Hand-over after visiting a maker of small gear motors that sells to builders of sliding doors, hatches and light lifts. It wants a right-angle brushless gear motor with its driver built in. A gear stands open in a window on top and drives the host's rack; a through shaft also comes out of both sides. Volume is 10,000 a year.

**Performance**
- 24 V DC, at most 90 W at rated load, on the maker's 57 mm motor frame.
- 120 motor turns to one turn of the shaft, because the hosts' controls count motor turns.
- 10 N m at 25 rpm on the shaft, with short peaks of 17 N m.
- Alternatively 630 N on the rack, at 35 mm/s or more.
- 150 N sideways on a shaft end.
- The load must stay put when the power is off.
- Running half the time, indoors up to 30 °C, bolted to the host's metal frame.

**What it fits**
- Rack: module 2, 20 degrees, 20 mm wide, running lengthwise over the top, with 3 mm free under its teeth.
- Shaft ends: 12 mm, two flats 10 mm apart, 16 mm free, with a groove for a 12 mm DIN 471 ring, its inner side 5 mm from the end.
- Mounting: four M4 screws from below, 40 x 30 mm apart.
- Host lead: eight wires, ending in a plug of 2.5 mm pitch.

**Limits**
- 205 mm long without the lead, 115 mm over the shaft ends, 105 mm high.
- 2 kg, as one fitter holds it overhead.
- Outer plastic housings must be rated V-0.

The host supplies the fuse, the limit switches and a guard over the open gear.

The maker can't grind gear teeth or threads, and assembles by hand. It wants a factory cost of 55 euros or less, driver included. A dearer unit loses to a plain motor with a separate gearbox.

**Design reasoning**

## What the rack and the shaft ask

At 10 N m and 25 rpm the output is 26 W. At 120:1 the motor turns at 3,000 rpm. To push 630 N from 10 N m, the torque may act at no more than 10 / 630 = 15.9 mm radius. The 17 N m peak sizes teeth, keys and bearings.

Below, lengths run from the motor flange, heights from the underside, and widths from the motor's middle plane.

## Holding a door, and reaching the rack

| Choice | Option | Result |
|---|---|---|
| Holding | Spur gears and an electric brake | Efficient, but needs bevel gears as well to turn the corner, and the brake must hold alone |
| | **One-start worm** | Turns the corner and does most of the reduction in one mesh; its friction backs up a brake; loses about half the power |
| Rack gear | On the through shaft, 44 high | Needs about 30 radius to clear the driver: 10 / 0.030 = 333 N, too weak |
| | **Own shaft, 73 high** | Driven by a 15-tooth module 2 gear: 10 / 0.015 = 667 N before losses |
| Reduction | Worm alone, 120 teeth of module 0.8 | 96 mm wheel above the motor axis reaches about 130 mm; the limit is 105 |
| | Worm 40:1, spur 3:1 | Wheel must move at least 10 mm further from the motor to clear the rack gear, and the case grows with it |
| | **Worm 30:1, spur 4:1** | Fits |

The split doesn't change the force on the worm wheel's teeth: a higher spur ratio lowers the torque and the wheel's radius alike. Room decides it. Here the force is 2.5 N m / 12.04 mm = 208 N, before the spur stage's loss.

The worm's lead angle is 4.8 degrees, so it holds while friction at the teeth stays above about 0.08. Greased bronze on steel at rest should give that, but vibration can make it creep. A lift's load would then sink, so a spring-applied brake on the rotor, behind the rear plate and under a longer cover, must hold 10 / 120 = 0.083 N m, and a margin, without that friction. Its length, price and coil power have to be worked out. It must also come off from behind, as a screwdriver has to reach the rotor's end.

## Four axes past one window

The rotor lies 28.5 high, the worm wheel's shaft 45.3, the through shaft 44 and the window gear 73. The gears share the width:

- The 48-tooth output gear runs from -17 to -8.
- The window gear runs from -7 to 13, which leaves 1 mm between them.
- The 15-tooth drive gear runs from 6.5 to 16.5.
- The rotor's 10 mm neck passes between the two gears of the through shaft, 2 mm from that shaft's collar.

Two gaps are tight. Worm wheel and window gear pass at 32.2 - 13 - 18.6 = 0.6 mm, and the output gear runs about as close under the top of the case.

The window gear has 16 teeth, so the rack moves at 25 x 15/16 x π x 32 / 60 = 39 mm/s. Its tips stand 8.3 above the housing, and the rack's teeth pass 4.3 clear.

The case is split at width 20, not in the middle. A middle split would cut through the motor's 30 mm pilot hole and the worm's tip bearing seat. This way one casting holds both whole, and all cross shafts go in from one open side.

## A long worm needs a third bearing

The worm is cut on the rotor shaft, 68 mm ahead of the front bearing's middle. Its side load is about 89 N: 208 x tan 20 = 76 N from the thread and 0.2 / 0.0048 = 42 N from the torque, with a little for losses. Even if clamped at the bearing, a 10 mm overhang would bend F L³ / 3EI = 0.09 mm, nearly the worm's whole backlash of 0.1. An HK0606 needle bearing therefore carries the tip. It takes an estimated 85 N, most of the side load and some tilt from the thrust. A sintered bush of that size would see 85 N / (6 x 6) x 0.94 m/s = 2.2 MPa m/s, too hot.

The front 608 is held both ways and takes the thrust. The rear 608 floats on a wave washer.

## Teeth and shafts at 17 N m

- Worm mesh: the bronze flanks bear an estimated 350 MPa at rated load, so 350 x √1.7 = 456 at the peak, over the 425 that the bronze allows. The buyer must say how often peaks come, so that the wheel's life can be worked out; if it falls short, the wheel needs a stronger bronze or a larger size.
- Pinion mesh: 17 / 0.024 = 708 N over 9 mm of module 1, or 79 MPa, less than at the drive gear.
- Drive gear mesh: 17 / 0.015 = 1,133 N, but only 6.5 mm of the faces overlap. 1,133 / (6.5 x 2) = 87 MPa, times about 4 for tooth shape, gives 350 MPa at the root. Case-hardened steel bears that.
- Gear keys: 17 / 0.007 = 2,430 N on 11 x 2 mm, 110 MPa, which C45 bears.
- Shaft end: taken as a 10 mm round between its flats, 16T / πd³ = 87 MPa.
- The window shaft's lid bearing sees an estimated 1,570 N, so it is an HK1010. The other cross-shaft needle bearings are HK0808. The through shaft runs in two sealed 6001.

## The motor inside 57 mm

With about 42% overall efficiency the motor must give 10 / (120 x 0.42) = 0.20 N m, and 0.34 at the peak. I use twelve slots, eight poles, a 25 mm stack and a 0.5 mm air gap. The estimate is 3.7 A at rated load and 0.35 N m at a 6.4 A limit. The magnet's poles are skewed 18 degrees over its 30 mm, which is one cogging pitch of 15 over the stack, so that cogging doesn't eat the starting torque.

## Pieces for ten thousand a year

| Piece | Material | Process, and what it asks |
|---|---|---|
| Gear case, lid | A380 | Die-cast, milled; draft, walls near 2.5 |
| End shield, rear plate | A380 | Die-cast, seats turned |
| Motor body | 6063-T6 | Extruded, sawn, bored; one section throughout |
| Cover | ABS V0 | Injection-moulded along the motor axis |
| Laminations (50) | M400-50A | Stamped |
| Insulators (2) | PA6-GF30 | Injection-moulded |
| Rotor shaft | 42CrMo4 | Turned, worm chased, hardened, journals ground, polished |
| Rotor core | 11SMnPb30 | Turned, bonded on |
| Worm wheel | Phosphor bronze | Turned, hobbed to wrap round the worm |
| Pinion shaft, three gears | 16MnCr5 | Turned, hobbed, case-hardened; only bores, seats and journals ground |
| Window shaft | 16MnCr5 | Turned, case-hardened, ground |
| Through shaft | 42CrMo4 | Turned, milled, hardened, ground |
| Driver and Hall boards | FR4 | Etched, assembled |
| Thermal pad | Silicone | Die-cut |

No tooth or thread is ground, as the maker can't do it. Zinc castings would raise an estimated 0.43 kg of aluminium to about 1.05 kg and the whole past 2 kg. Magnet, winding wire, bearings, shims, keys, circlips, screws and connectors are bought.

## Driver and leads

The driver board lies on the motor's top, on a pad squeezed from 0.6 to 0.5 mm. Three phase leads and six sensor leads come up through an oval grommet whose 7 x 17 opening passes their plugs. A clip takes the pull on the host lead, which leaves by a slot in the cover that is open below. Plus and 0 V have two wires each. At the 6.4 A limit each supply contact of the host plug carries 3.2 A for the length of a start, too much for the common 3 A contacts, so the plug has contacts rated 4 A at the same pitch. If the 17 N m peaks come at the start, even these fall short of 9 / 2 = 4.5 A.

## Closing it up, and opening it again

1. Wind the stator, add the Hall board, and bond the stator into the body. Feed the leads up while the rear is open, then press in the rear plate.
2. Build the rotor on the end shield, slide it in and screw the shield on.
3. Press the needle bearings into case and lid, and the dowels into the case. Load the three cross shafts with shims chosen for 0.1 mm end play, grease, and close the lid.
4. Turn the worm into mesh and screw the motor to the flange.
5. Fit pad, board, leads and cover.

Two screws free the cover. With it off, four more free the motor, and a screwdriver at the rotor's rear end winds the worm out.

## Check against the brief

| Target | Verdict |
|---|---|
| 10 N m at 25 rpm, 17 N m peaks | To be tested; rests on 42% efficiency and, at the peak, on the worm wheel's flanks. Peaks from standstill are missed: at an estimated 29%, it gives only 0.35 x 120 x 0.29 = 12 N m. The buyer must say whether peaks come at the start: that takes 17 / (120 x 0.29) = 0.49 N m, and a stronger motor and driver, with plugs for about 6.4 x 0.49 / 0.35 = 9 A |
| 630 N on the rack | To be tested. The shaft's rated torque would fall 10 N short: 667 x 0.93 = 620, with an estimated 93% from the last mesh and its bearings. So the rack has its own rating of 630 x 0.015 / 0.93 = 10.2 N m, at 23 rpm, which takes 10.2 x 23 / (10 x 25) = 94% of the shaft's rated power; the 93% must be measured before that rating is given |
| 35 mm/s | Met at rated speed: 39, and at 23 rpm: 36 |
| 120:1 | Met: 30 x 48/12 |
| 24 V, 90 W | Likely missed with the brake: 24 x 3.7 = 89 W leaves 1 W, and a small brake's coil takes several. The driver must cut the coil's current once the brake is open, and the total must then be measured |
| Holds without power | Missed: the worm alone may creep under vibration. The brake has to be worked out, then tested |
| 150 N on a shaft end | Met, even at the very end: 150 x 15 = 2,250 N mm makes 23 MPa where the flats begin, taken as a 10 mm round. The bearing takes 150 x 79 / 56 = 212 N, and at most about 1,020 from the gears at 17 N m, against a static rating of over 2,000 |
| Half-time duty at 30 °C | To be tested; (89 - 26) / 2 = 31 W of heat, estimated 35 K rise, without the brake's coil |
| 205 x 115 x 105 mm | Met without the brake: 186 x 102 x 92, which leaves 19 mm of length for it. A stack for 0.49 N m would take about 25 x 0.49 / 0.35 - 25 = 10 of them |
| 2 kg | To be weighed; budget 1.65, summed pieces nearer 1.8, both without the brake or a stronger motor |
| Rack, shaft ends, M4 pattern, host lead | Met: gear of module 2, 20 degrees, 20 wide, with 4.3 free under the rack's teeth against 3; ends 12 round, 10 over the flats, 16 free, groove 5 from the end; 40 x 30; eight wires, 2.5 pitch |
| V-0 cover | Not shown yet: the ABS is specified as V-0, but a grade has to be named whose rating holds at the cover's thinnest, the 1.1 mm edges of its rear ribs |
| 55 euros | Not costed; served by the extruded body and unground teeth, but the brake adds to it. All pieces, brake included, have to be priced before release |

Weak spots that stay open:

- The drive gear's short overlap, and the 0.6 mm gap at the wheel: the tolerances have to be summed for both.
- There is no slip clutch, so the host's limit switches must stop the rack before a hard stop. They don't cover a jam on the way: its shock on the teeth has to be worked out, and the buyer asked whether it can happen.
- The window lets dust in. A roof over the worm wheel catches what falls, but wear has to be tested.

The model below has neither the brake nor a motor, driver and plugs for 17 N m from standstill. The brake, the worm wheel's life, the cover's grade, the costing, the buyer's answers and the other open checks above hold up its release.

design.py (build123d, millimetres) builds the pieces and their assembly, and ends with product, the parts list, where each made piece names the folder of its shop programs. Its other words: bodies: what moves as one, the first standing still; joins: how the copies of a body hold; joints: a tree, each at 0 in the pose drawn; flexible: thin and springy; couples: gears, screws, belts and cables; cables: drawn only; order: each copy with the way it comes from, and how far; show: about six seconds of the product at work; yearly: how many are made in a year; spec: the ratings, loads, sizes and flows of such a product; drives: what moves each axis; tools: tool points with their payload; tolerances: datums, sizes and fits that matter, by piece. Part 1 of 3:

FILE: design.py
"""Right-angle brushless gear motor with a gear window: worm 30:1, spur stage 4:1, through shaft, rack gear."""
import bisect
import functools
import math

from build123d import *


# ---------------------------------------------------------------- gearing
PRESSURE_ANGLE = 20
WORM_MODULE, WORM_PITCH_D, WHEEL_TEETH, WORM_BACKLASH = 0.8, 9.6, 30, 0.1  # one start, right hand
LEAD_ANGLE = math.degrees(math.asin(WORM_MODULE / WORM_PITCH_D))
WORM_LEAD = math.pi * WORM_MODULE / math.cos(math.radians(LEAD_ANGLE))
WORM_TIP_D, WORM_ROOT_D = WORM_PITCH_D + 2 * WORM_MODULE, WORM_PITCH_D - 2.5 * WORM_MODULE
WORM_ROOT_W = WORM_LEAD / 2 - 2.5 * WORM_MODULE * math.tan(math.radians(PRESSURE_ANGLE))
WHEEL_PITCH_D = WHEEL_TEETH * WORM_LEAD / math.pi
WORM_CENTRES = (WORM_PITCH_D + WHEEL_PITCH_D) / 2
WHEEL_D, THROAT_R, HOB_TIP_R = 26, WORM_PITCH_D / 2 - WORM_MODULE, WORM_TIP_D / 2 + WORM_MODULE / 4  # the wheel's rim and teeth wrap round the worm
ROUGH_SHIFT, WHEEL_EASE = 0.3, 0.06  # the wheel's gaps are roughed through, so much of a module short of their depth, which eases the teeth's ends
PINION_TEETH_FORM = dict(module=1, teeth=12, shift=0.45, backlash=0.04)
OUTPUT_TEETH_FORM = dict(module=1, teeth=48, shift=0.05, backlash=0.04)
DRIVE_TEETH_FORM = dict(module=2, teeth=15, shift=0.3, backlash=0.04)
WINDOW_TEETH_FORM = dict(module=2, teeth=16, shift=0.3, backlash=0.04)
FINE_CENTRES = 30.5
FINE_RATIO = OUTPUT_TEETH_FORM["teeth"] / PINION_TEETH_FORM["teeth"]

# ---------------------------------------------------------------- axes, as (x, z); x = 0 is the motor flange, y = 0 the motor axis
MOTOR_SQUARE, MOTOR_L = 57, 95
MOTOR_Z = MOTOR_SQUARE / 2
OUTPUT_AT, WINDOW_AT = (-34, 44), (-48, 73)
WHEEL_Z = MOTOR_Z + WORM_CENTRES
WHEEL_AT = (OUTPUT_AT[0] - math.sqrt(FINE_CENTRES**2 - (WHEEL_Z - OUTPUT_AT[1]) ** 2), WHEEL_Z)
OUTPUT_TURN = 129  # where the keys and one flat point, about +y from +x

# ---------------------------------------------------------------- fits
K6, F7, H6_SHAFT, H7_SHAFT, LEAD_IN, SMALL_EDGE = 0.005, 0.02, 0.005, 0.02, 0.4, 0.3
GEAR_PRESS, PLUG_PRESS, PLATE_PRESS = 0.02, 0.04, 0.08  # interference, on the diameter
R6 = 0.03  # a drawn cup's seat in light metal is reamed so much under size
END_PLAY = 0.1  # of each cross shaft; set by the choice of its shims, which come in steps of 0.1
TAP_DRILL = {2.5: 2.05, 3: 2.5, 4: 3.3}
CLEARANCE = {2.5: 2.7, 3: 3.4, 4: 4.5}
PITCH = {2.5: 0.45, 3: 0.5, 4: 0.7}
DRILL_POINT, CENTRE_D = 140, 2.4

BEARING_608, BEARING_6001 = (8, 22, 7), (12, 28, 8)  # bore, outside, width
CUP_BORE, CUP_D, CUP_L, CUP_SUNK = 8, 12, 8, 0.3  # HK0808
LARGE_CUP = (10, 14, 10)  # HK1010, in the lid beside the window gear's mesh
TIP_BEARING, NEEDLE_PLAY = (6, 10, 6), 0.02  # HK0606: 85 N at 3,000 rpm would overheat a sintered bush of this length
THIN_SHIM, LARGE_SHIM, THICK_SHIM = (8, 14, 0.5), (10, 16, 0.5), (12, 18, 1)  # DIN 988
SMALL_KEY, LARGE_KEY = (3, 16, 1.8, 1.4), (5, 16, 3, 2.3)  # DIN 6885 A: width, length, depth in shaft and in hub
CIRCLIP_8 = dict(t=0.8, lug=3.2, b=1.5, hole=1.2, wide=2.4, groove=7.6, gap=1.8)  # DIN 471
CIRCLIP_12 = dict(t=1, groove=11.5)  # DIN 471, the host's
CIRCLIP_22 = dict(t=1, lug=4.2, b=2.5, hole=2, groove=23, gap=5.1)  # DIN 472
GROOVE_PLAY = 0.1
WAVE_D, WAVE_BORE, WAVE_T, WAVE_H = 21.6, 17.8, 0.3, 1.2  # its working height; 2.06 high when free
DOWEL_D, DOWEL_L, DOWEL_STOCK, DOWEL_MOUTH = 3, 10, 0.1, 0.3  # m6, captive between two blind holes; H7 in the case
DOWEL_PLAY = 0.02  # the lid's holes are reamed so much over size, and slip on
PAN_HEADS = {2.2: (4.2, 1.8), 2.5: (5, 2.1), 3: (5.6, 2.4), 4: (8, 3.1)}  # ISO 7045: across, high
NYLON_WASHER, CLIP_WASHER = (3.2, 7, 0.5), (4.3, 9, 0.8)
LOCK_WASHER = (4.6, 7.6, 0.9)  # DIN 127 B for M4, pressed flat

# ---------------------------------------------------------------- gear case
CASE_L, CASE_H, CASE_R, EDGE_R, ROOT_R = 89, 73, 4.5, 1.2, 1.8
SIDE_Y, SPLIT_Y = -30.5, 20
OUTER_DRAFT, INNER_DRAFT, BOSS_DRAFT = 1, 1.4, 3
WALL, FRONT_WALL, FLOOR_Y, ROOM_R, FLOOR_R = 2.5, 5, -27.5, 1.8, 0.8
FLANGE_W, FLANGE_T, FLANGE_R, FLANGE_DRAFT = 71, 3.5, 2.5, 0.25
BOSS_D, BOSS_Y, SHAFT_HOLE_D = 40.5, 35, 14.5
LAND_D, LAND_H, STRIP_X = 53, 0.2, -9
LABEL_AT, LABEL_SIZE, LABEL_DEPTH = (-69.3, 35.5), (13.5, 38.5), 0.6
HUMP_R, HUMP_TOP, HUMP_Y, WINDOW_Y = 23.5, 83.3, -11.5, -8.5
ARCH_R, ARCH_Y, ARCH_ROOM_R, ARCH_ROOM_Y, CAP_R = 16.8, -23, 14, -20.1, 10.8
NUB_D, NUB_L = 6, 8
SEAT_BOSS_D, SEAT_BOSS_Y, BEARING_FLOOR_Y = 34, 23.5, 32
SEAT_RELIEF_D, SEAT_RELIEF = 23, 0.6
CUP_BOSS_D, CASE_CUP_Y, SPOT_D, SPOT_DEPTH = 19, -18.5, 17, 0.4
CUP_SEAT_D, CUP_SEAT_DEPTH, TIP_SEAT_D = CUP_D - R6, CUP_L + CUP_SUNK, TIP_BEARING[1] - R6
REAM_STOCK, LARGE_REAM_STOCK, REAM_SHORT = 0.27, 0.22, 0.6
TIP_PAD_X, TIP_PAD_W, TIP_PAD_Y = -80.5, 14, 7.5
POCKET_WALL, SHELF_Z, SHELF_END = 1.8, 20.5, -50.5  # the worm's grease pocket: its floor lies 1 under the thread
HOOD = [(-83, 67), (-75, 60.6), (-66.2, 60.6)]  # its roof, over the wheel, catches what falls in through the window
MOUNT_XS, MOUNT_YS, MOUNT_THREAD, MOUNT_DRILL = (-70, -30), (-21, 9), 8, 9.5  # four M4 in the underside, 40 x 30, for the host's bracket
MOUNT_RIB, RAIL_W, RAIL_Y, RAIL_STOCK, RAIL_DRAFT = (6.6, 11.5), 10, -27, 0.85, 0.75  # ribs inside; two rails outside, milled flat
PILOT_D, PILOT_L, PILOT_PLAY = 30, 3, 0.03
LID_SCREWS = [(x, z) for x in (CASE_R - CASE_L, -13) for z in (CASE_R, CASE_H - CASE_R)]
COLUMN_D, LID_THREAD, LID_DRILL = 7.6, 10, 12.5
DOWELS, DOWEL_BOSS_D, DOWEL_DEPTH = [(-85.5, MOTOR_Z), (MOUNT_XS[1], 3.5)], 6.4, 5.5
BOLT_SQUARE, EAR_Y, EAR_H = 47.14, 32.5, 11  # NEMA 23 pattern; the fourth screw stands out in the ear
MOTOR_SCREWS = [(-EAR_Y, EAR_H / 2 - MOTOR_Z)] + [(y * BOLT_SQUARE / 2, z * BOLT_SQUARE / 2) for y, z in ((1, -1), (1, 1), (-1, 1))]
COVER_SCREWS = [(-EAR_Y, 11.3), (EAR_Y, 11.3)]  # both lists: y, and height over the motor axis

# ---------------------------------------------------------------- lid; its outer face mirrors the case's
LID_Y, LID_FRONT, LID_DRAFT, SEAM = 29, -4, 2, 0.3  # the lid stands back from the case's edge by the seam
LID_FLOOR_Y, LID_CUP_Y = 26.2, 16
LID_SEATS = {WHEEL_AT: (CUP_SEAT_D, CUP_SEAT_DEPTH, REAM_STOCK), WINDOW_AT: (LARGE_CUP[1] - R6, LARGE_CUP[2] + CUP_SUNK, LARGE_REAM_STOCK)}  # of the needle bearings
NOTCH, NOTCH_Y, NOTCH_R = 6, 23.5, 3
BUMP_R, TONGUE_PLAY = 11.8, 0.4

# ---------------------------------------------------------------- motor
SHIELD_T, SHIELD_R, EAR_R = 6.5, 2.5, 4
SPIGOT_L, SPIGOT_BORE, HUB_D, HUB_HOLE_D, WEB_T, RIB_T = 2.5, 44, 28, 18, 3, 2.4
BODY_SCREWS = [(y, z) for y in (-14.5, 14.5) for z in (-24.5, 24.5)]
SLOT_W, SLOT_DEPTH, BODY_THREAD, BODY_DRILL = 6.6, 3, 8.5, 10.5
BODY_L = MOTOR_L - SHIELD_T
RECESS, RECESS_R, BODY_EDGE_R = 11, 6, 0.8
GROOVES, GROOVE_W, GROOVE_DEPTH = (11, 14.4), 1.6, 1
BODY_BORE, STATOR_SEAT_D, LIP_SEAT_D = 49, 50, 52.2
SHIELD_PILOT_D, SPIGOT_D = PILOT_D - PILOT_PLAY, STATOR_SEAT_D - PILOT_PLAY
PLATE_D, PLATE_T, PLATE_WEB, PLATE_HOLE_D, PLATE_HUB_L = BODY_BORE + PLATE_PRESS, 6.5, 3, 10, 12  # the hole keeps a finger off the rotor
PLATE_LIP_D, PLATE_LIP = LIP_SEAT_D - 0.4, 1.2
REAR_BEARING_X = MOTOR_L - PLATE_WEB - WAVE_H - BEARING_608[2]
SLOTS, POLES = 12, 8
STACK_X, LAMINATIONS, LAMINATION_T = 22, 50, 0.5
STACK_L = LAMINATIONS * LAMINATION_T
STACK_NOTCHES, STACK_NOTCH_D = 4, 2  # for the pins of the stacking jig
NOSE_W, NOSE_R, NOSE_PLAY = 3, 25.5, 0.25  # the insulators' noses run in a groove of the body, and turn the leads to the grommet
STATOR_D, STATOR_BORE, TOOTH_W, SLOT_MOUTH, SHOE_R, TOOTH_R, SLOT_R, SLOT_CORNER = 49.95, 27, 3.6, 2, 14.3, 15, 21, 0.5
INSULATOR_D, INSULATOR_T, GUARD_H, GUARD_W, SKIRT_T, SKIRT_H, SKIRT_W = 48.6, 1.2, 3, 5, 0.9, 2, 4.5
POST_R, POST_D, POST_H, POST_HOLE, POST_ANGLES = 22.1, 4.4, 6.5, 1.7, (120, 240)
COIL_FROM, COIL_TO, COIL_INNER_W, COIL_OUTER_W, SLOT_PAPER = 15.2, 19.5, 7.6, 8.6, 0.2
JUMPER_D, JUMPER_RADII, JUMPER_RISE, STAR_RISE, TAIL_ANGLE = 0.7, (18.6, 17.3, 16), 3.6, 5.6, 3  # one lane for each phase
PHASE_TEETH = {"U": 75, "V": 45, "W": 15}  # the first coil of each phase; the pattern repeats with each pair of poles
POLE_PAIR = 720 / POLES
CORE_D, CORE_HUB_D, CORE_LIP_D, CORE_LIP = 21, 12, 23, 1.5
MAGNET_X, MAGNET_L, MAGNET_D, GLUE_GAP = 21, 30, 26, 0.04
MAGNET_SKEW = 360 / math.lcm(SLOTS, POLES) * MAGNET_L / STACK_L  # its poles wind to the left, by one cogging pitch over the stack
HALL_DEPTH = 2  # the latches see the poles as they stand so far inside the magnet's rear end
HALL_LAG = MAGNET_SKEW * (MAGNET_X + MAGNET_L - HALL_DEPTH - STACK_X - STACK_L / 2) / MAGNET_L
HALL_ANGLES = {phase: 180 - HALL_LAG - POLE_PAIR / 2 + (tooth + 180 / SLOTS + POLE_PAIR / 2) % POLE_PAIR for phase, tooth in PHASE_TEETH.items()}  # each 60 electrical degrees from its own phase, and turned with the skew
WORM_L, NECK_D, RUN_OUT_D, RUN_OUT_L, TIP_L = 18, 10, 7.2, 5, 7.5
ROTOR_TIP_X, ROTOR_END_X, TURN_SLOT_W, TURN_SLOT_DEPTH = -86, 91.5, 1.2, 1.5

# ---------------------------------------------------------------- cross shafts; lengths are places along y
SHAFT_D, SHAFT_END, SHAFT_EDGE, JOURNAL_END, FLATS, FLAT_FROM, END_GROOVE_AT = 12, 51, 0.5, 33, 10, 36, 46
GEAR_BORE, GEAR_HUB_D, STOP_D, STOP_Y = 14, 23, 17, 4.5  # both gears slide up to the collar in the shaft's middle
SHOULDER_Y = BEARING_FLOOR_Y - BEARING_6001[2] - THICK_SHIM[2]  # each bearing is pressed on up to this shoulder, and its shim shuts the gear in
GEAR_HUB = (STOP_Y, SHOULDER_Y - END_PLAY)
WINDOW_FACE = (-7, 13)
OUTPUT_FACE, DRIVE_FACE = (-17, -8), (6.5, 16.5)  # the output gear runs 1 clear of the pinion's shim and of the wheel's hub
PINION_FACE, WHEEL_FACE, WHEEL_HUB_D, WHEEL_KEY_Y = (-18, -7), (-3.2, 3.2), 16, 3
SEAT_D, COLLAR_D = 10, 12
JOURNAL_ENDS = (CASE_CUP_Y - CUP_L, LID_CUP_Y + CUP_L)
WINDOW_ENDS = (JOURNAL_ENDS[0], LID_CUP_Y + LARGE_CUP[2])
CASE_THRUST_Y = CASE_CUP_Y + THIN_SHIM[2]
LID_THRUST_Y = LID_CUP_Y - THIN_SHIM[2] - END_PLAY
WHEEL_HUB = (PINION_FACE[1], LID_THRUST_Y - END_PLAY)  # keyed, and shut in between the pinion and the lid's shim
WINDOW_HUB_D, WINDOW_HUB_R, WINDOW_HUB = LARGE_SHIM[1], 0.8, (WINDOW_FACE[0], LID_THRUST_Y)  # pressed on up to the collar; its end runs on the lid's shim

# ---------------------------------------------------------------- cover
COVER_TOP, COVER_LEDGE, COVER_R, COVER_DRAFT = 72.5, 43.5, 2.5, 0.5
COVER_L, CREASE_X, ROOF_END = 97.2, 81, 68.3
TAB_L, TAB_BOTTOM = 21, 31.5
REST_Y, REST_L, REST_T = 14, 3.2, 1.2  # two ribs by which the cover's rear end rests on the motor
COVER_WALL, TAB_WALL, COVER_PLAY = 2, 1.5, 0.2
EXIT_W, EXIT_TOP = 10, 64.5

# ---------------------------------------------------------------- boards and leads
BOARD_T, BOARD_X, BOARD_L, BOARD_W, BOARD_HOLE = 1.6, 1.5, 52.5, 62, 3.2
BOARD_END = BOARD_X + BOARD_L
BOARD_Z = MOTOR_SQUARE + NYLON_WASHER[2]
BOARD_SCREWS, BOARD_THREAD, BOARD_DRILL = [(21, -13.5), (21, 13.5)], 4.7, 5.6
PAD_T, PAD_XS, PAD_W, PAD_CUT_OUT = 0.6, (8, 46), 34, 9
HALL_D, HALL_BORE, HALL_ARC, HALL_NOTCH, HALL_R = 48.4, 23, 150, 2.4, 14
HALL_X = STACK_X + STACK_L + POST_H
GROMMET_X, GROMMET_HOLE, GROMMET_BORE, GROMMET_D, GROMMET_LIP, GROMMET_PANEL = 68, 10, 7, 14, 2, 1.5
GROMMET_RUN = 10  # it is an oval, so much longer than wide, and passes the motor's leads with their plugs on
LEAD_X = GROMMET_X + GROMMET_RUN / 2 - 1
GROMMET_SINK_D, GROMMET_SINK = 16, 2.7  # thins the wall to the grommet's groove
CLIP_X, CLIP_BORE, CLIP_W, CLIP_T, CLIP_SCREW_Y, CLIP_END = 86, 5, 10, 1.2, 10.5, 15.5  # squeezes the 5.3 bundle
HARNESS_PLUG = dict(ways=8, pitch=3, deep=9.9, high=5.6, proud=7, at=-15.2, locks=(-12.65, 12.65))  # Micro-Fit 3.0, side entry
PHASE_PLUG = dict(ways=3, pitch=3, deep=9.9, high=5.6, proud=7, at=6.6, locks=(-5.15, 5.15))  # Micro-Fit 3.0, side entry
LOCK_BACK, LOCK_HOLE, LOCK_D, LOCK_L = 4.65, 2.41, 2.2, 3.3  # their board locks, behind the mouth, go through the board
RELIEF_W, RELIEF_DEPTH = 6, 1.7  # a groove across the motor's top clears them
SENSOR_PLUG = dict(ways=6, pitch=2, deep=7.6, high=5.5, proud=2, at=22.2)  # JST PH
SENSOR_LEADS = {"+5V": "red", "HALL_U": "yellow", "HALL_V": "green", "HALL_W": "blue", "GND": "black", "NTC": "white"}  # pin for pin on both boards
HALL_PLUG = dict(ways=6, pitch=2, deep=6.6, high=5, proud=2)  # JST PH, upright
HALL_SOCKET_R, SOCKET_WALL = 17.5, 0.8
HOST_PLUG, HOST_PITCH, HOST_PLUG_AT = (14, 21, 5), 2.5, (-97, -77)
WIRE_D, PHASE_D, SENSOR_WIRE_D, SLEEVE_WALL = 1.6, 1.6, 1, 0.5
BUNDLE_R, HARNESS_ARCH = 1.85, 3.5  # seven wires round one; they arch over the motor's leads
CRIMP_DEPTH = 5  # how far a wire runs into a plug to its contact
WIRE_COLOURS = ("red", "blue", "green", "brown", "white", "yellow", "grey", "black")
SLEEVE = [  # x, y, z, width, thickness
    (108, -14, 71, 17, 8), (107, -31, 68, 16, 10), (98, -47, 64, 18, 10), (84, -50, 50, 18, 11), (64, -56, 37, 13, 11), (45, -59, 24, 12, 10),
    (24, -65, 12, 12, 10), (7, -73, 7, 11, 9), (-12, -79, 8, 17, 11), (-34, -79, 7, 12, 10), (-60, -77, 7, 13, 10), (-80, -77, 7, 15, 9)]
SLEEVE_FLAT = (0.5, -0.7, 0.5)


def slope(degrees):
    return math.tan(math.radians(degrees))


def polar(radius, degrees):
    return radius * math.cos(math.radians(degrees)), radius * math.sin(math.radians(degrees))


def side(y):
    """A sketch plane across the output shaft, with x and z as its coordinates; it looks toward -y."""
    return Plane.XZ.offset(-y)


def front(x):
    """A sketch plane across the motor axis, with y and the height over that axis as its coordinates."""
    return Plane((x, 0, MOTOR_Z), x_dir=(0, 1, 0), z_dir=(1, 0, 0))


def cross(at, y=0.0, way=1):
    """The frame of a cross shaft's axis at y, looking along way * y."""
    return Plane((at[0], y, at[1]), x_dir=(1, 0, 0), z_dir=(0, way, 0))


def turned(profile):
    """A solid of revolution about z from its half section [(radius, z), ...]."""
    with BuildPart() as part:
        with BuildSketch(Plane.XZ):
            Polygon(*profile, align=None)
        revolve(axis=Axis.Z)
    return part.part


def cone(plane, d, length, draft, edge=0.0):
    """A cast boss or cored hole that stands on the plane and narrows away from it."""
    with BuildPart() as boss:
        Cone(d / 2, d / 2 - length * slope(draft), length, align=(Align.CENTER, Align.CENTER, Align.MIN))
        if edge:
            fillet(boss.edges().filter_by(GeomType.CIRCLE).sort_by(Axis.Z)[-1], edge)
    return boss.part.moved(plane.location)


def stepped_hole(plane, steps, mouth=LEAD_IN, point=False):
    """A hole that goes in along the plane's normal: steps are (diameter, depth); it may end in the drill's point."""
    (d, depth), last = steps[0], steps[-1]
    profile = [(0, -1), (d / 2 + mouth, -1), *([(d / 2 + mouth, 0), (d / 2, mouth)] if mouth else []), (d / 2, depth)]
    for (_, top), (d, depth) in zip(steps, steps[1:]):
        profile += [(d / 2, top), (d / 2, depth)]
    return turned(profile + [(0, last[1] + point * last[0] / 2 / slope(DRILL_POINT / 2))]).moved(plane.location)


def tapped_hole(plane, d, thread, drill):
    return stepped_hole(plane, [(d, thread), (TAP_DRILL[d], drill)], mouth=0, point=True)


def reamed_hole(plane, d, depth, stock=REAM_STOCK, mouth=SMALL_EDGE):
    return stepped_hole(plane, [(d, depth), (d - stock, depth + REAM_SHORT)], mouth)


def bearing_depth(way):
    """The lid's seat has the end play."""
    return BEARING_FLOOR_Y - SEAT_BOSS_Y + END_PLAY * (way > 0)


def bearing_seat(way):
    """H7 seat of a 6001, whose shoulder touches the outer ring only."""
    depth = bearing_depth(way)
    return stepped_hole(cross(OUTPUT_AT, way * SEAT_BOSS_Y, way), [(BEARING_6001[1], depth), (SEAT_RELIEF_D, depth + SEAT_RELIEF), (SHAFT_HOLE_D, BOSS_Y)])


def output_boss(y):
    """The round boss of the through shaft, on its shallow land, on the side face at y."""
    high = BOSS_Y - abs(y)
    with BuildPart() as boss:
        with BuildSketch(Plane.XZ) as section:
            Polygon((0, 0), (LAND_D / 2, 0), (LAND_D / 2 - LAND_H, LAND_H), (BOSS_D / 2 + high * slope(2 * BOSS_DRAFT), LAND_H), (BOSS_D / 2, high), (0, high), align=None)
            fillet([v for v in section.vertices() if BOSS_D / 2 - 1 < v.X < BOSS_D / 2 + 1], EDGE_R * 0.8)
        revolve(axis=Axis.Z)
    return boss.part.moved(cross(OUTPUT_AT, y, math.copysign(1, y)).location)


def label_recess(y, way):
    with BuildPart() as recess:
        with BuildSketch(side(y)):
            with Locations(LABEL_AT):
                RectangleRounded(*LABEL_SIZE, 1.5)
        extrude(amount=way * LABEL_DEPTH, taper=15)
    return recess.part


def hump_outline(inset=0.0):
    with BuildSketch() as outline:
        with Locations(WINDOW_AT):
            Circle(HUMP_R - inset)
        with Locations((WINDOW_AT[0], HUMP_TOP - inset)):
            Rectangle(3 * HUMP_R, HUMP_R, align=(Align.CENTER, Align.MAX), mode=Mode.INTERSECT)
        fillet(outline.vertices().group_by(Axis.Y)[-1], 2)
    return outline.sketch


def corner_outline(at, reach, radius):
    """The corner of the case that holds a lid screw, as far as reach beyond the screw."""
    half = 3 * NOTCH
    with BuildSketch() as outline:
        with Locations((at[0] + math.copysign(half - reach, at[0] - OUTPUT_AT[0]), at[1] + math.copysign(half - reach, at[1] - MOTOR_Z))):
            RectangleRounded(2 * half, 2 * half, radius)
    return outline.sketch


def pocket_wall(*points):
    """A thin wall of the grease pocket along these points, with round ends."""
    with BuildSketch() as wall:
        for a, b in zip(points, points[1:]):
            SlotCenterPoint((Vector(a) + Vector(b)) / 2, b, POCKET_WALL)
    return wall.sketch


def shelf():
    return pocket_wall((-CASE_L, SHELF_Z), (SHELF_END, SHELF_Z))


def mount_holes():
    return [(x, y, 0) for x in MOUNT_XS for y in MOUNT_YS]


# ================================================================ gear case
@functools.cache
def case_skin():
    """The outside of the case, drafted from the face that the lid lies on."""
    with BuildPart() as hump:
        with BuildSketch(side(SPLIT_Y)):
            add(hump_outline())
        extrude(amount=SPLIT_Y - HUMP_Y, taper=OUTER_DRAFT)
        fillet(hump.edges().group_by(Axis.Y)[0].filter_by_position(Axis.Z, CASE_H - HUMP_R / 4, HUMP_TOP), EDGE_R)
    with BuildPart() as box:
        with BuildSketch(side(SPLIT_Y)) as outline:
            Rectangle(CASE_L, CASE_H, align=(Align.MAX, Align.MIN))
            fillet(outline.vertices().group_by(Axis.X)[0], CASE_R)
        extrude(amount=SPLIT_Y - SIDE_Y, taper=OUTER_DRAFT)
        add(hump.part)
        add(cone(cross(WINDOW_AT, WINDOW_Y, -1), 2 * ARCH_R, WINDOW_Y - ARCH_Y, LID_DRAFT, EDGE_R))
        add(cone(cross(WINDOW_AT, ARCH_Y + 1, -1), 2 * CAP_R + 0.5, ARCH_Y + 1 - SIDE_Y, LID_DRAFT))
        top = box.faces().filter_by(lambda f: f.normal_at().Z > 0.999).filter_by_position(Axis.Z, MOTOR_Z, CASE_H).edges()
        feet = top.filter_by_position(Axis.X, WINDOW_AT[0] - HUMP_R, WINDOW_AT[0] + HUMP_R).filter_by_position(Axis.Y, SIDE_Y + 1, SPLIT_Y - 1)
        steps = [e for e in box.edges().filter_by(GeomType.CIRCLE) for y, r in ((ARCH_Y, CAP_R), (HUMP_Y, ARCH_R)) if abs(e.center().Y - y) < 0.01 and abs(e.radius - r) < 0.5]
        fillet(feet + steps, ROOT_R)
        fillet(box.faces().filter_by(Plane.XZ).sort_by(Axis.Y)[0].edges().sort_by(Axis.X)[:-1], EDGE_R)
    with BuildPart() as flange:
        falls = [(y, abs(y - SPLIT_Y) * slope(OUTER_DRAFT)) for y in (-FLANGE_W / 2, SPLIT_Y, FLANGE_W / 2)]
        with BuildSketch(Plane.YZ) as outline:
            Polygon(*falls, *[(y, CASE_H - fall) for y, fall in falls[::-1]], align=None)
            ear, *others = outline.vertices().filter_by(lambda v: abs(v.X) > MOTOR_Z).sort_by_distance((-FLANGE_W / 2, 0, 0))
            fillet(others, FLANGE_R)
            fillet(outline.vertices().sort_by_distance(ear)[0], EAR_R)
        extrude(amount=-2 * FLANGE_T)
        with BuildSketch():
            Polygon((1, -FLANGE_W / 2), (1, FLANGE_W / 2), (FLANGE_DRAFT - FLANGE_T, FLANGE_W / 2), (-FLANGE_T - FLANGE_DRAFT / 2, SPLIT_Y),
                    (-FLANGE_T - FLANGE_DRAFT / 2, SIDE_Y + WALL), (FLANGE_DRAFT / 2 - FLANGE_T, -FLANGE_W / 2), align=None)
        extrude(amount=CASE_H + 1, both=True, mode=Mode.INTERSECT)
    with BuildPart() as nub:  # takes the near cover screw
        with BuildSketch(side(SIDE_Y + 1)):
            with Locations((-NUB_L / 2 - 0.5, MOTOR_Z + COVER_SCREWS[0][1])):
                RectangleRounded(NUB_L - 1, NUB_D + 1, 2)
        extrude(amount=FLANGE_W / 2 + SIDE_Y + 1, taper=BOSS_DRAFT)
    with BuildPart() as skin:
        add([box.part, flange.part])
        fillet(skin.edges().filter_by(Axis.Z).sort_by_distance((-FLANGE_T, SIDE_Y, MOTOR_Z))[0], FLOOR_R)
        add([nub.part, output_boss(SIDE_Y)])
        with BuildSketch(side(SIDE_Y)):  # the land runs on as a strip along the flange
            with Locations((STRIP_X, CASE_H / 2)):
                Rectangle(-STRIP_X - FLANGE_T / 2, CASE_H - 2 * WALL, align=(Align.MIN, Align.CENTER))
        extrude(amount=LAND_H, taper=45)
        with BuildSketch(side(SPLIT_Y)):  # mounting rails, as cast
            for x in MOUNT_XS:
                Polygon((x - RAIL_W / 2, -RAIL_STOCK), (x + RAIL_W / 2, -RAIL_STOCK), (x + RAIL_W / 2 + WALL, WALL), (x - RAIL_W / 2 - WALL, WALL), align=None)
        extrude(amount=SPLIT_Y - RAIL_Y, taper=RAIL_DRAFT)
        add(label_recess(SIDE_Y, -1), mode=Mode.SUBTRACT)
    return skin.part


@functools.cache
def case_room():
    """The gear room, with the window: all that the core forms."""
    with BuildPart() as room:
        with BuildSketch(side(SPLIT_Y)) as outline:
            with Locations((-FRONT_WALL, WALL)):
                Rectangle(CASE_L - FRONT_WALL - WALL, CASE_H - 2 * WALL, align=(Align.MAX, Align.MIN))
            add([corner_outline(at, COLUMN_D / 2, COLUMN_D / 2) for at in LID_SCREWS], mode=Mode.SUBTRACT)  # columns for the lid screws
            with Locations(*DOWELS):
                Circle(DOWEL_BOSS_D / 2, mode=Mode.SUBTRACT)
            with Locations(*[(x, 0) for x in MOUNT_XS]):  # ribs for the mounting threads
                SlotOverall(2 * MOUNT_RIB[1], MOUNT_RIB[0], rotation=90, mode=Mode.SUBTRACT)
            add([shelf(), pocket_wall(*HOOD)], mode=Mode.SUBTRACT)
            fillet(corners(outline), ROOM_R)
        extrude(amount=SPLIT_Y - FLOOR_Y, taper=INNER_DRAFT)
        with BuildSketch(side(TIP_PAD_Y)):  # pad for the worm's tip bearing
            with Locations((TIP_PAD_X - (TIP_PAD_Y * slope(INNER_DRAFT)), SHELF_Z)):
                Rectangle(TIP_PAD_W, MOTOR_Z + TIP_PAD_W / 2 - SHELF_Z, align=(Align.MAX, Align.MIN))
            fillet(vertices().group_by(Axis.Y)[-1], ROOM_R)
        extrude(amount=TIP_PAD_Y - FLOOR_Y + 1, taper=-INNER_DRAFT, mode=Mode.SUBTRACT)
        roots = room.edges().filter_by_position(Axis.X, -CASE_L, 2 * WALL - CASE_L).filter_by_position(Axis.Z, MOTOR_Z, MOTOR_Z + TIP_PAD_W)
        fillet(roots.filter_by(lambda e: e.length > TIP_PAD_Y - FLOOR_Y - 1), ROOM_R)
        add(cone(cross(WINDOW_AT, SPLIT_Y, -1), 2 * (HUMP_R - WALL), SPLIT_Y - WINDOW_Y, INNER_DRAFT))
        add(cone(cross(WINDOW_AT, WINDOW_Y, -1), 2 * ARCH_ROOM_R, WINDOW_Y - ARCH_ROOM_Y, BOSS_DRAFT, 1))
        for at in (WHEEL_AT, WINDOW_AT):
            add(cone(cross(at, FLOOR_Y), CUP_BOSS_D + 1, CASE_CUP_Y + SPOT_DEPTH - FLOOR_Y, BOSS_DRAFT), mode=Mode.SUBTRACT)
        add(cone(cross(OUTPUT_AT, FLOOR_Y), SEAT_BOSS_D, -SEAT_BOSS_Y - FLOOR_Y, BOSS_DRAFT), mode=Mode.SUBTRACT)
        fillet(room.faces().sort_by(Axis.Y)[0].edges(), FLOOR_R)
    return room.part


def corners(sketch):
    """The vertices at which a sketch's outline has a kink."""
    def kinked(vertex):
        ways = [e.tangent_at(0 if (e @ 0 - Vector(vertex)).length < 1e-4 else 1) for e in sketch.edges() if min((e @ t - Vector(vertex)).length for t in (0, 1)) < 1e-4]
        return abs(ways[0].dot(ways[1])) < 0.99
    return [v for v in sketch.vertices() if kinked(v)]


def flange_hole(at):
    return Plane(front(0).from_local_coords(at), x_dir=(0, 1, 0), z_dir=(-1, 0, 0))


def make_gear_case():
    with BuildPart() as case:
        add(case_skin())
        add(case_room(), mode=Mode.SUBTRACT)
        add(bearing_seat(-1), mode=Mode.SUBTRACT)
        for at in (WHEEL_AT, WINDOW_AT):
            add(stepped_hole(cross(at, CASE_CUP_Y + SPOT_DEPTH, -1), [(SPOT_D, SPOT_DEPTH)], mouth=0), mode=Mode.SUBTRACT)
            add(reamed_hole(cross(at, CASE_CUP_Y, -1), CUP_SEAT_D, CUP_SEAT_DEPTH), mode=Mode.SUBTRACT)
        add([tapped_hole(cross(at, SPLIT_Y, -1), 4, LID_THREAD, LID_DRILL) for at in LID_SCREWS], mode=Mode.SUBTRACT)
        add([reamed_hole(cross(at, SPLIT_Y, -1), DOWEL_D, DOWEL_DEPTH, DOWEL_STOCK, DOWEL_MOUTH) for at in DOWELS], mode=Mode.SUBTRACT)
        add(stepped_hole(flange_hole((0, 0)), [(PILOT_D, FRONT_WALL + 2)]), mode=Mode.SUBTRACT)
        add(reamed_hole(flange_hole((0, 0)).offset(-TIP_PAD_X), TIP_SEAT_D, TIP_BEARING[2]), mode=Mode.SUBTRACT)
        add([stepped_hole(flange_hole(at), [(3, FRONT_WALL + 2)], mouth=0) for at in MOTOR_SCREWS], mode=Mode.SUBTRACT)
        add([stepped_hole(flange_hole(at), [(2.5, NUB_L + 1)], mouth=0) for at in COVER_SCREWS], mode=Mode.SUBTRACT)
        Box(CASE_L, FLANGE_W, WALL, align=(Align.MAX, Align.CENTER, Align.MAX), mode=Mode.SUBTRACT)  # the rails are milled flat
        add([tapped_hole(Plane(at), 4, MOUNT_THREAD, MOUNT_DRILL) for at in mount_holes()], mode=Mode.SUBTRACT)
    return case.part


# ================================================================ lid
@functools.cache
def lid_casting():
    with BuildPart() as tongue:  # reaches into the window and closes its end
        with BuildSketch(side(SPLIT_Y)) as outline:
            with Locations(WINDOW_AT):
                Circle(HUMP_R - WALL - TONGUE_PLAY)
            with Locations((WINDOW_AT[0], HUMP_TOP - SEAM)):
                Rectangle(3 * HUMP_R, WALL - SEAM, align=(Align.CENTER, Align.MAX), mode=Mode.INTERSECT)
            fillet(outline.vertices(), 0.6)
        extrude(amount=SPLIT_Y - LID_CUP_Y + SPOT_DEPTH, taper=BOSS_DRAFT)
    with BuildPart() as lid:
        add(lid_skin())
        add(lid_pocket(), mode=Mode.SUBTRACT)
        add(tongue.part)
        add(cone(cross(WINDOW_AT, SPLIT_Y, -1), 2 * BUMP_R, SPLIT_Y - LID_CUP_Y + SPOT_DEPTH, BOSS_DRAFT))
        add(cone(cross(WHEEL_AT, LID_FLOOR_Y, -1), CUP_BOSS_D + 1, LID_FLOOR_Y - LID_CUP_Y + SPOT_DEPTH, BOSS_DRAFT))
    return lid.part


@functools.cache
def lid_skin():
    with BuildPart() as skin:
        with BuildSketch(side(SPLIT_Y)) as outline:
            with Locations((LID_FRONT, SEAM)):
                Rectangle(CASE_L + LID_FRONT - SEAM, CASE_H - 2 * SEAM, align=(Align.MAX, Align.MIN))
            fillet(outline.vertices().group_by(Axis.X)[0], CASE_R - SEAM)
            fillet(outline.vertices().group_by(Axis.X)[-1], FLANGE_R)
            add(hump_outline(SEAM))
            with Locations(WINDOW_AT):
                Circle(BUMP_R)
            fillet(corners(outline), EDGE_R)
        extrude(amount=SPLIT_Y - LID_Y, taper=LID_DRAFT)
        fillet(skin.edges().group_by(Axis.Y)[-1], EDGE_R / 2)
        add(output_boss(LID_Y))
        for at in LID_SCREWS:  # sunk corners for the screw heads
            with BuildSketch(side(NOTCH_Y)):
                add(corner_outline(at, NOTCH, NOTCH_R))
            extrude(amount=NOTCH_Y - LID_Y - 1, taper=-BOSS_DRAFT, mode=Mode.SUBTRACT)
        add(label_recess(LID_Y, 1), mode=Mode.SUBTRACT)
    return skin.part


@functools.cache
def lid_pocket():
    with BuildPart() as pocket:
        with BuildSketch(side(SPLIT_Y)) as outline:
            with Locations((LID_FRONT - WALL, WALL)):
                Rectangle(CASE_L + LID_FRONT - 2 * WALL, CASE_H - 2 * WALL, align=(Align.MAX, Align.MIN))
            add(hump_outline(WALL))
            add([corner_outline(at, NOTCH + WALL, NOTCH_R + WALL) for at in LID_SCREWS], mode=Mode.SUBTRACT)
            with Locations(*DOWELS):
                Circle(DOWEL_BOSS_D / 2, mode=Mode.SUBTRACT)
            with Locations(WINDOW_AT):
                Circle(BUMP_R, mode=Mode.SUBTRACT)
            add(shelf(), mode=Mode.SUBTRACT)
            fillet(corners(outline), 1)
        extrude(amount=SPLIT_Y - LID_FLOOR_Y, taper=BOSS_DRAFT)
        for at, d, y in ((WHEEL_AT, CUP_BOSS_D + 1, LID_CUP_Y - SPOT_DEPTH), (OUTPUT_AT, SEAT_BOSS_D, SEAT_BOSS_Y)):
            add(cone(cross(at, LID_FLOOR_Y, -1), d, LID_FLOOR_Y - y, BOSS_DRAFT), mode=Mode.SUBTRACT)
        fillet(pocket.edges().filter_by_position(Axis.Y, LID_FLOOR_Y - 0.01, LID_FLOOR_Y + 0.01), FLOOR_R * 0.75)
    return pocket.part


def make_lid():
    with BuildPart() as lid:
        add(lid_casting())
        add(bearing_seat(1), mode=Mode.SUBTRACT)
        for at, seat in LID_SEATS.items():
            add(stepped_hole(cross(at, LID_CUP_Y - SPOT_DEPTH), [(SPOT_D, SPOT_DEPTH)], mouth=0), mode=Mode.SUBTRACT)
            add(reamed_hole(cross(at, LID_CUP_Y), *seat), mode=Mode.SUBTRACT)
        add([stepped_hole(cross(at, SPLIT_Y), [(CLEARANCE[4], LID_Y - SPLIT_Y)], mouth=0) for at in LID_SCREWS], mode=Mode.SUBTRACT)
        add([reamed_hole(cross(at, SPLIT_Y), DOWEL_D + DOWEL_PLAY, DOWEL_DEPTH, DOWEL_STOCK + DOWEL_PLAY, DOWEL_MOUTH) for at in DOWELS], mode=Mode.SUBTRACT)
    return lid.part


# ================================================================ motor housing; these pieces have the motor axis as z
def make_motor_body():
    with BuildPart() as body:
        with BuildSketch(Plane.XY.offset(SHIELD_T)):
            add(body_section())
            add(body_void(BODY_BORE), mode=Mode.SUBTRACT)
        extrude(amount=BODY_L)
        add(stepped_hole(Plane.XY.offset(SHIELD_T), [(STATOR_SEAT_D, STACK_X + STACK_L - SHIELD_T)]), mode=Mode.SUBTRACT)
        add(stepped_hole(Plane.YX.offset(-MOTOR_L), [(LIP_SEAT_D, PLATE_LIP)], mouth=0), mode=Mode.SUBTRACT)
        add(stepped_hole(Plane.YX.offset(PLATE_LIP - MOTOR_L), [(BODY_BORE, PLATE_T)], mouth=SMALL_EDGE), mode=Mode.SUBTRACT)
        add([tapped_hole(Plane((*at, SHIELD_T)), 3, BODY_THREAD, BODY_DRILL) for at in BODY_SCREWS], mode=Mode.SUBTRACT)
        add([tapped_hole(roof(x, y), 3, BOARD_THREAD, BOARD_DRILL) for x, y in BOARD_SCREWS], mode=Mode.SUBTRACT)
        for wide, depth in ((GROMMET_SINK_D, GROMMET_SINK), (GROMMET_HOLE, RECESS)):
            with BuildSketch(roof(GROMMET_X, 0)):
                SlotCenterToCenter(GROMMET_RUN, wide)
            extrude(amount=depth, mode=Mode.SUBTRACT)
        with BuildSketch(roof(BOARD_END - LOCK_BACK, 0)):
            Rectangle(RELIEF_W, MOTOR_SQUARE)
        extrude(amount=RELIEF_DEPTH, mode=Mode.SUBTRACT)
        add(stepped_hole(roof(CLIP_X, CLIP_SCREW_Y), [(4, RECESS)], mouth=0), mode=Mode.SUBTRACT)
    return body.part


def roof(x, y):
    """A hole's frame on the motor body's top."""
    return Plane((y, MOTOR_Z, x), x_dir=(0, 0, 1), z_dir=(0, -1, 0))


def body_void(d):
    """The bore, with the groove that clocks the stator."""
    with BuildSketch() as void:
        Circle(d / 2)
        RectangleRounded(NOSE_R + NOSE_PLAY, NOSE_W + 2 * NOSE_PLAY, 0.5, align=(Align.MAX, Align.CENTER))
    return void.sketch


def body_section(grooves=True):
    with BuildSketch() as section:
        Rectangle(MOTOR_SQUARE, MOTOR_SQUARE)
        with GridLocations(MOTOR_SQUARE, MOTOR_SQUARE, 2, 2):
            RectangleRounded(2 * RECESS, 2 * RECESS, RECESS_R, mode=Mode.SUBTRACT)
        fillet(corners(section), BODY_EDGE_R)
        if grooves:
            with Locations(*[(y * MOTOR_Z, z * at) for y in (-1, 1) for z in (-1, 1) for at in GROOVES]):
                SlotOverall(2 * GROOVE_DEPTH, GROOVE_W, mode=Mode.SUBTRACT)
    return section.sketch


def shield_outline():
    """The square of the motor frame, with the ear for the fourth screw."""
    with BuildSketch() as outline:
        Polygon((-FLANGE_W / 2, -MOTOR_Z), (MOTOR_Z, -MOTOR_Z), (MOTOR_Z, MOTOR_Z), (-MOTOR_Z, MOTOR_Z), (-MOTOR_Z, EAR_H - MOTOR_Z), (-FLANGE_W / 2, EAR_H - MOTOR_Z), align=None)
        ear, square = outline.vertices().group_by(Axis.X)[0], outline.vertices().filter_by_position(Axis.X, -MOTOR_Z - 1, MOTOR_SQUARE)
        fillet(ear, EAR_R)
        fillet([v for v in outline.vertices() if any((Vector(v) - Vector(c)).length < 0.01 for c in square)], SHIELD_R)
    return outline.sketch


def shield_hollows():
    """Pockets between the ribs, and the slots for the heads of the body screws."""
    with BuildPart() as hollows:
        with BuildSketch(Plane.XY.offset(SHIELD_T + SPIGOT_L)) as pockets:
            Circle(SPIGOT_BORE / 2)
            Circle(HUB_D / 2, mode=Mode.SUBTRACT)
            with PolarLocations(0, 2, 0, 180):
                Rectangle(MOTOR_SQUARE, RIB_T, mode=Mode.SUBTRACT)
            fillet(pockets.vertices(), 1.5)
        extrude(amount=WEB_T - SHIELD_T - SPIGOT_L, taper=BOSS_DRAFT)
        with BuildSketch(Plane.XY.offset(SLOT_DEPTH)):
            with Locations(*[(y, z + math.copysign(SLOT_W / 2, z)) for y, z in BODY_SCREWS]):
                RectangleRounded(SLOT_W, 2 * SLOT_W, SLOT_W / 3)
        extrude(amount=-SLOT_DEPTH - 1, taper=-BOSS_DRAFT)
    return hollows.part


def make_end_shield():
    bore, outside, width = BEARING_608
    groove = CIRCLIP_22["t"] + GROOVE_PLAY
    pilot, spigot = SHIELD_PILOT_D / 2, SPIGOT_D / 2
    with BuildPart() as shield:
        with BuildSketch():
            add(shield_outline())
        extrude(amount=SHIELD_T, taper=OUTER_DRAFT)
        add(turned([(0, -PILOT_L), (pilot - LEAD_IN, -PILOT_L), (pilot, LEAD_IN - PILOT_L), (pilot, 0), (0, 0)]))
        add(turned([(0, SHIELD_T), (spigot, SHIELD_T), (spigot, SHIELD_T + SPIGOT_L - LEAD_IN), (spigot - LEAD_IN, SHIELD_T + SPIGOT_L), (0, SHIELD_T + SPIGOT_L)]))
        add(shield_hollows(), mode=Mode.SUBTRACT)
        add(stepped_hole(Plane.XY.offset(-PILOT_L), [(outside, PILOT_L - groove), (CIRCLIP_22["groove"], PILOT_L), (outside, PILOT_L + width), (HUB_HOLE_D, 3 * width)]), mode=Mode.SUBTRACT)
        add([stepped_hole(Plane((*at, 0)), [(CLEARANCE[3], SHIELD_T)], mouth=0) for at in MOTOR_SCREWS + BODY_SCREWS], mode=Mode.SUBTRACT)
    return shield.part


def plate_trough():
    """What the die takes out between the rear plate's rim and its hub."""
    lean, rim = slope(BOSS_DRAFT), PLATE_D / 2 - PLATE_WEB
    with BuildPart() as trough:
        with BuildSketch(Plane.XZ) as section:
            Polygon((HUB_D / 2, PLATE_HUB_L), (HUB_D / 2 + (PLATE_HUB_L - PLATE_WEB) * lean, PLATE_WEB), (rim - (PLATE_T - PLATE_WEB) * lean, PLATE_WEB), (rim, PLATE_T),
                    (PLATE_D, PLATE_T), (PLATE_D, PLATE_HUB_L), align=None)
            fillet(section.vertices().group_by(Axis.Y)[0], 1)
        revolve(axis=Axis.Z)
    return trough.part


def make_rear_plate():
    """Stands on its outer face; the bearing's hub points up."""
    rim, lip, seat = PLATE_D / 2, PLATE_LIP_D / 2, BEARING_608[1] / 2
    with BuildPart() as plate:
        add(turned([(PLATE_HOLE_D / 2 + SMALL_EDGE, 0), (lip - SMALL_EDGE, 0), (lip, SMALL_EDGE), (lip, PLATE_LIP), (rim, PLATE_LIP),
                    (rim, PLATE_T - LEAD_IN), (rim - LEAD_IN / 2, PLATE_T), (rim - LEAD_IN / 2, PLATE_HUB_L),
                    (seat + LEAD_IN, PLATE_HUB_L), (seat, PLATE_HUB_L - LEAD_IN), (seat, PLATE_WEB), (PLATE_HOLE_D / 2, PLATE_WEB), (PLATE_HOLE_D / 2, SMALL_EDGE)]))
        add(plate_trough(), mode=Mode.SUBTRACT)
    return plate.part


# ================================================================ cover
def cover_hood(inset):
    """The long hood with its falling roof, or the room inside it."""
    length = COVER_L - inset
    crease = COVER_TOP - CREASE_X * slope(COVER_DRAFT)
    with BuildPart() as hood:
        with BuildSketch(Plane.XZ):
            Polygon((0, COVER_LEDGE + inset), (length, COVER_LEDGE + inset + length * slope(COVER_DRAFT)), (length, ROOF_END - inset * 0.75),
                    (CREASE_X, crease - inset), (0, COVER_TOP - inset), align=None)
        extrude(amount=FLANGE_W, both=True)
        with BuildSketch():
            Polygon(*[(x, way * (FLANGE_W / 2 - inset - x * slope(COVER_DRAFT))) for x, way in ((0, -1), (COVER_L, -1), (COVER_L, 1), (0, 1))], align=None)
        extrude(amount=CASE_H, mode=Mode.INTERSECT)
        eaves = [e for e in hood.edges() if abs(e.center().Y) > MOTOR_Z and e.center().Z > MOTOR_SQUARE + 3 and e.center().X > 1]
        rear = [e for e in hood.edges().group_by(Axis.X)[-1] if e.center().Z > COVER_LEDGE + 5]
        fillet(eaves + rear, max(COVER_R - inset, 1))
    return hood.part


def cover_tab(way, inset):
    """A tab that reaches down beside the motor, or the pocket in it."""
    inner = MOTOR_Z + COVER_PLAY + MOTOR_L * slope(COVER_DRAFT) + inset if inset else MOTOR_Z
    with BuildPart() as tab:
        with BuildSketch(Plane.YZ):
            with Locations((way * (FLANGE_W / 2 - inset + inner) / 2, TAB_BOTTOM + inset)):
                Rectangle(FLANGE_W / 2 - inset - inner, COVER_LEDGE - TAB_BOTTOM + 2 * COVER_WALL, align=(Align.CENTER, Align.MIN))
        extrude(amount=TAB_L - (COVER_WALL if inset else 0), taper=COVER_DRAFT)
    return tab.part


@functools.cache
def cover_room():
    """All that the core forms: the room for the board, the tabs' pockets, and the way for the motor and the wires."""
    with BuildPart() as room:
        with BuildSketch(front(COVER_L - COVER_WALL)):
            with Locations((0, COVER_LEDGE + 2 * COVER_WALL - MOTOR_Z)):
                Rectangle(MOTOR_SQUARE + 2 * COVER_PLAY, MOTOR_Z, align=(Align.CENTER, Align.MAX))
        extrude(amount=COVER_WALL - COVER_L, taper=-COVER_DRAFT)
        with BuildSketch(front(COVER_L)):  # the wires' slot is open below, so that the harness needn't be threaded
            with Locations((0, EXIT_TOP - MOTOR_Z)):
                RectangleRounded(EXIT_W, MOTOR_Z, 2, align=(Align.CENTER, Align.MAX))
        extrude(amount=-COVER_WALL, taper=-BOSS_DRAFT)
        add([cover_hood(COVER_WALL), cover_tab(-1, TAB_WALL), cover_tab(1, TAB_WALL)])
        with Locations(*[front(TAB_L - COVER_WALL / 2).location * Location(at) for at in COVER_SCREWS]):
            Cylinder(CLEARANCE[2.5] / 2, COVER_WALL)
        with BuildSketch(front(COVER_L - COVER_WALL)):
            with Locations(*[(way * REST_Y, MOTOR_Z + COVER_PLAY) for way in (-1, 1)]):
                Rectangle(REST_T, COVER_TOP - MOTOR_SQUARE, align=(Align.CENTER, Align.MIN))
        extrude(amount=-REST_L, taper=OUTER_DRAFT, mode=Mode.SUBTRACT)
    return room.part


@functools.cache
def cover_skin():
    with BuildPart() as skin:
        add([cover_hood(0), cover_tab(-1, 0), cover_tab(1, 0)])
    return skin.part


def make_cover():
    with BuildPart() as cover:
        add(cover_skin())
        add(cover_room(), mode=Mode.SUBTRACT)
    return cover.part

# ================================================================ stator and rotor
def slot_points():
    """One stator slot that lies along +x: (x, y) or (x, y, corner radius), from inside the bore round and back."""
    half = math.radians(180 / SLOTS)
    flank = lambda x: x * math.tan(half) - TOOTH_W / 2 / math.cos(half)
    upper = [(STATOR_BORE / 2 - 1, SLOT_MOUTH / 2), (SHOE_R, SLOT_MOUTH / 2), (TOOTH_R, flank(TOOTH_R), SLOT_CORNER), (SLOT_R, flank(SLOT_R), SLOT_CORNER)]
    return [(x, -y, *r) for x, y, *r in upper] + upper[::-1]


def slotted_disc(d, bore):
    with BuildSketch() as slot:
        Polygon(*[p[:2] for p in slot_points()], align=None)
        fillet([v for v in slot.vertices() if v.X > SHOE_R + 0.1], SLOT_CORNER)
    with BuildSketch() as disc:
        Circle(d / 2)
        Circle(bore / 2, mode=Mode.SUBTRACT)
        with PolarLocations(0, SLOTS):
            add(slot.sketch, mode=Mode.SUBTRACT)
    return disc.sketch


def stack_notches():
    return [polar(STATOR_D / 2, (k + 0.5) * 360 / STACK_NOTCHES) for k in range(STACK_NOTCHES)]


def make_lamination():
    with BuildPart() as lamination:
        with BuildSketch():
            add(slotted_disc(STATOR_D, STATOR_BORE))
            with Locations(*stack_notches()):
                Circle(STACK_NOTCH_D / 2, mode=Mode.SUBTRACT)
        extrude(amount=LAMINATION_T)
    return lamination.part


def make_insulator():
    """Lies on the stack's end at z = 0; its skirts go into the slots, and two posts carry the Hall board."""
    with BuildPart() as insulator:
        with BuildSketch():
            add(slotted_disc(INSULATOR_D, STATOR_BORE + 0.6))
            with PolarLocations(SLOT_R - SKIRT_T / 2, SLOTS):
                Rectangle(SKIRT_T + 0.2, SKIRT_W)
            with Locations((-NOSE_R, 0)):
                RectangleRounded(NOSE_W, NOSE_W, 0.5, align=(Align.MIN, Align.CENTER))
        extrude(amount=INSULATOR_T)
        with BuildSketch():
            with PolarLocations(SLOT_R - SKIRT_T / 2 - 0.1, SLOTS):
                Rectangle(SKIRT_T, SKIRT_W)
        extrude(amount=-SKIRT_H, taper=OUTER_DRAFT)
        with BuildSketch(Plane.XY.offset(INSULATOR_T)):  # guards that keep the wire on the teeth
            with PolarLocations(COIL_FROM - 0.7, SLOTS, 180 / SLOTS):
                Rectangle(INSULATOR_T, GUARD_W - 1)
            with PolarLocations(SLOT_R + 1.2, SLOTS, 180 / SLOTS):
                Rectangle(INSULATOR_T, GUARD_W)
        extrude(amount=GUARD_H, taper=OUTER_DRAFT)
        for angle in POST_ANGLES:
            add(cone(Plane((*polar(POST_R, angle), INSULATOR_T)), POST_D - 0.1, POST_H - INSULATOR_T, OUTER_DRAFT / 2))
            add(cone(Plane((*polar(POST_R, angle), POST_H), z_dir=(0, 0, -1)), POST_HOLE + 0.05, POST_H - 0.9, OUTER_DRAFT / 2), mode=Mode.SUBTRACT)
    return insulator.part


def make_coil():
    """17 turns round a tooth that lies along +x, over slot paper and both insulators."""
    long, inner = STACK_L + 2 * INSULATOR_T, TOOTH_W + 2 * SLOT_PAPER
    with BuildPart() as coil:
        for x, wide in ((COIL_FROM, COIL_INNER_W), (COIL_TO, COIL_OUTER_W)):
            with BuildSketch(Plane.YZ.offset(x)):
                RectangleRounded(wide, long + wide - inner, (wide - inner) / 2 + 0.2)
        loft(ruled=True)
        Box(STATOR_D, inner, long, mode=Mode.SUBTRACT)
    return coil.part


def make_magnet():
    """One ring, magnetised with all eight poles."""
    return tube(CORE_D + 2 * GLUE_GAP, MAGNET_D, MAGNET_L, SMALL_EDGE)


def outline_of(steps, ends=(LEAD_IN, LEAD_IN), edge=0.2):
    """The outline [(radius, z), ...] of a stepped round: steps are (diameter, from, to); outer edges are chamfered."""
    points = []
    for k, (d, a, b) in enumerate(steps):
        before, after = steps[k - 1][0] if k else 0, steps[k + 1][0] if k + 1 < len(steps) else 0
        first = ends[0] if not k else min(edge, (d - before) / 2) * (d - before > 0.7)
        last = ends[1] if not after else min(edge, (d - after) / 2) * (d - after > 0.7)
        points += [(d / 2 - first, a), (d / 2, a + first)] if first else [(d / 2, a)]
        points += [(d / 2, b - last), (d / 2 - last, b)] if last else [(d / 2, b)]
    return points


def solid_round(outline):
    return turned([(0, outline[0][1]), *outline, (0, outline[-1][1])])


def hollow_round(outline, bore, mouth=LEAD_IN):
    a, b = outline[0][1], outline[-1][1]
    return turned([*outline, (bore / 2 + mouth, b), (bore / 2, b - mouth), (bore / 2, a + mouth), (bore / 2 + mouth, a)])


def ring_groove(clip, z):
    with BuildPart() as groove:
        with Locations((0, 0, z)):
            Cylinder(SHAFT_D, clip["t"] + GROOVE_PLAY, align=(Align.CENTER, Align.CENTER, Align.MIN))
            Cylinder(clip["groove"] / 2, clip["t"] + GROOVE_PLAY, align=(Align.CENTER, Align.CENTER, Align.MIN), mode=Mode.SUBTRACT)
    return groove.part


def centre_holes(low, high):
    """60 degree centres for the tailstock and the grinder."""
    return [turned([(0, z), (CENTRE_D / 2, z), (0, z + way * CENTRE_D / 2 / slope(30))]) for z, way in ((low, 1), (high, -1))]


# the core is bonded on tight behind the front circlip, and takes the worm's thrust in a jam
CORE_STEPS = [(CORE_HUB_D, BEARING_608[2] + CIRCLIP_8["t"], MAGNET_X - CORE_LIP), (CORE_LIP_D, MAGNET_X - CORE_LIP, MAGNET_X), (CORE_D, MAGNET_X, MAGNET_X + MAGNET_L)]
CORE_BORE = BEARING_608[0] + 0.02  # slides over the rear journal, and is bonded in a gap of 0.04
WORM_FROM = round(WHEEL_AT[0] - WORM_L / 2, 1)
WORM_TO = WORM_FROM + WORM_L
ROTOR_STEPS = [(TIP_BEARING[0] - H6_SHAFT, ROTOR_TIP_X, ROTOR_TIP_X + TIP_L), (RUN_OUT_D, ROTOR_TIP_X + TIP_L, WORM_FROM), (WORM_TIP_D, WORM_FROM, WORM_TO),
               (RUN_OUT_D, WORM_TO, WORM_TO + RUN_OUT_L), (NECK_D, WORM_TO + RUN_OUT_L, 0),
               (BEARING_608[0] + K6, 0, BEARING_608[2]), (BEARING_608[0] - F7, BEARING_608[2], REAR_BEARING_X), (BEARING_608[0] + K6, REAR_BEARING_X, ROTOR_END_X)]
ROTOR_GROOVE_W = CIRCLIP_8["t"] + GROOVE_PLAY
ROTOR_GROOVES = (BEARING_608[2], REAR_BEARING_X - ROTOR_GROOVE_W)
WORM_START = WORM_FROM - 1.5 * WORM_LEAD  # the groove's middle passes +x here


def make_rotor_core():
    with BuildPart() as core:
        add(hollow_round(outline_of(CORE_STEPS), CORE_BORE))
    return core.part
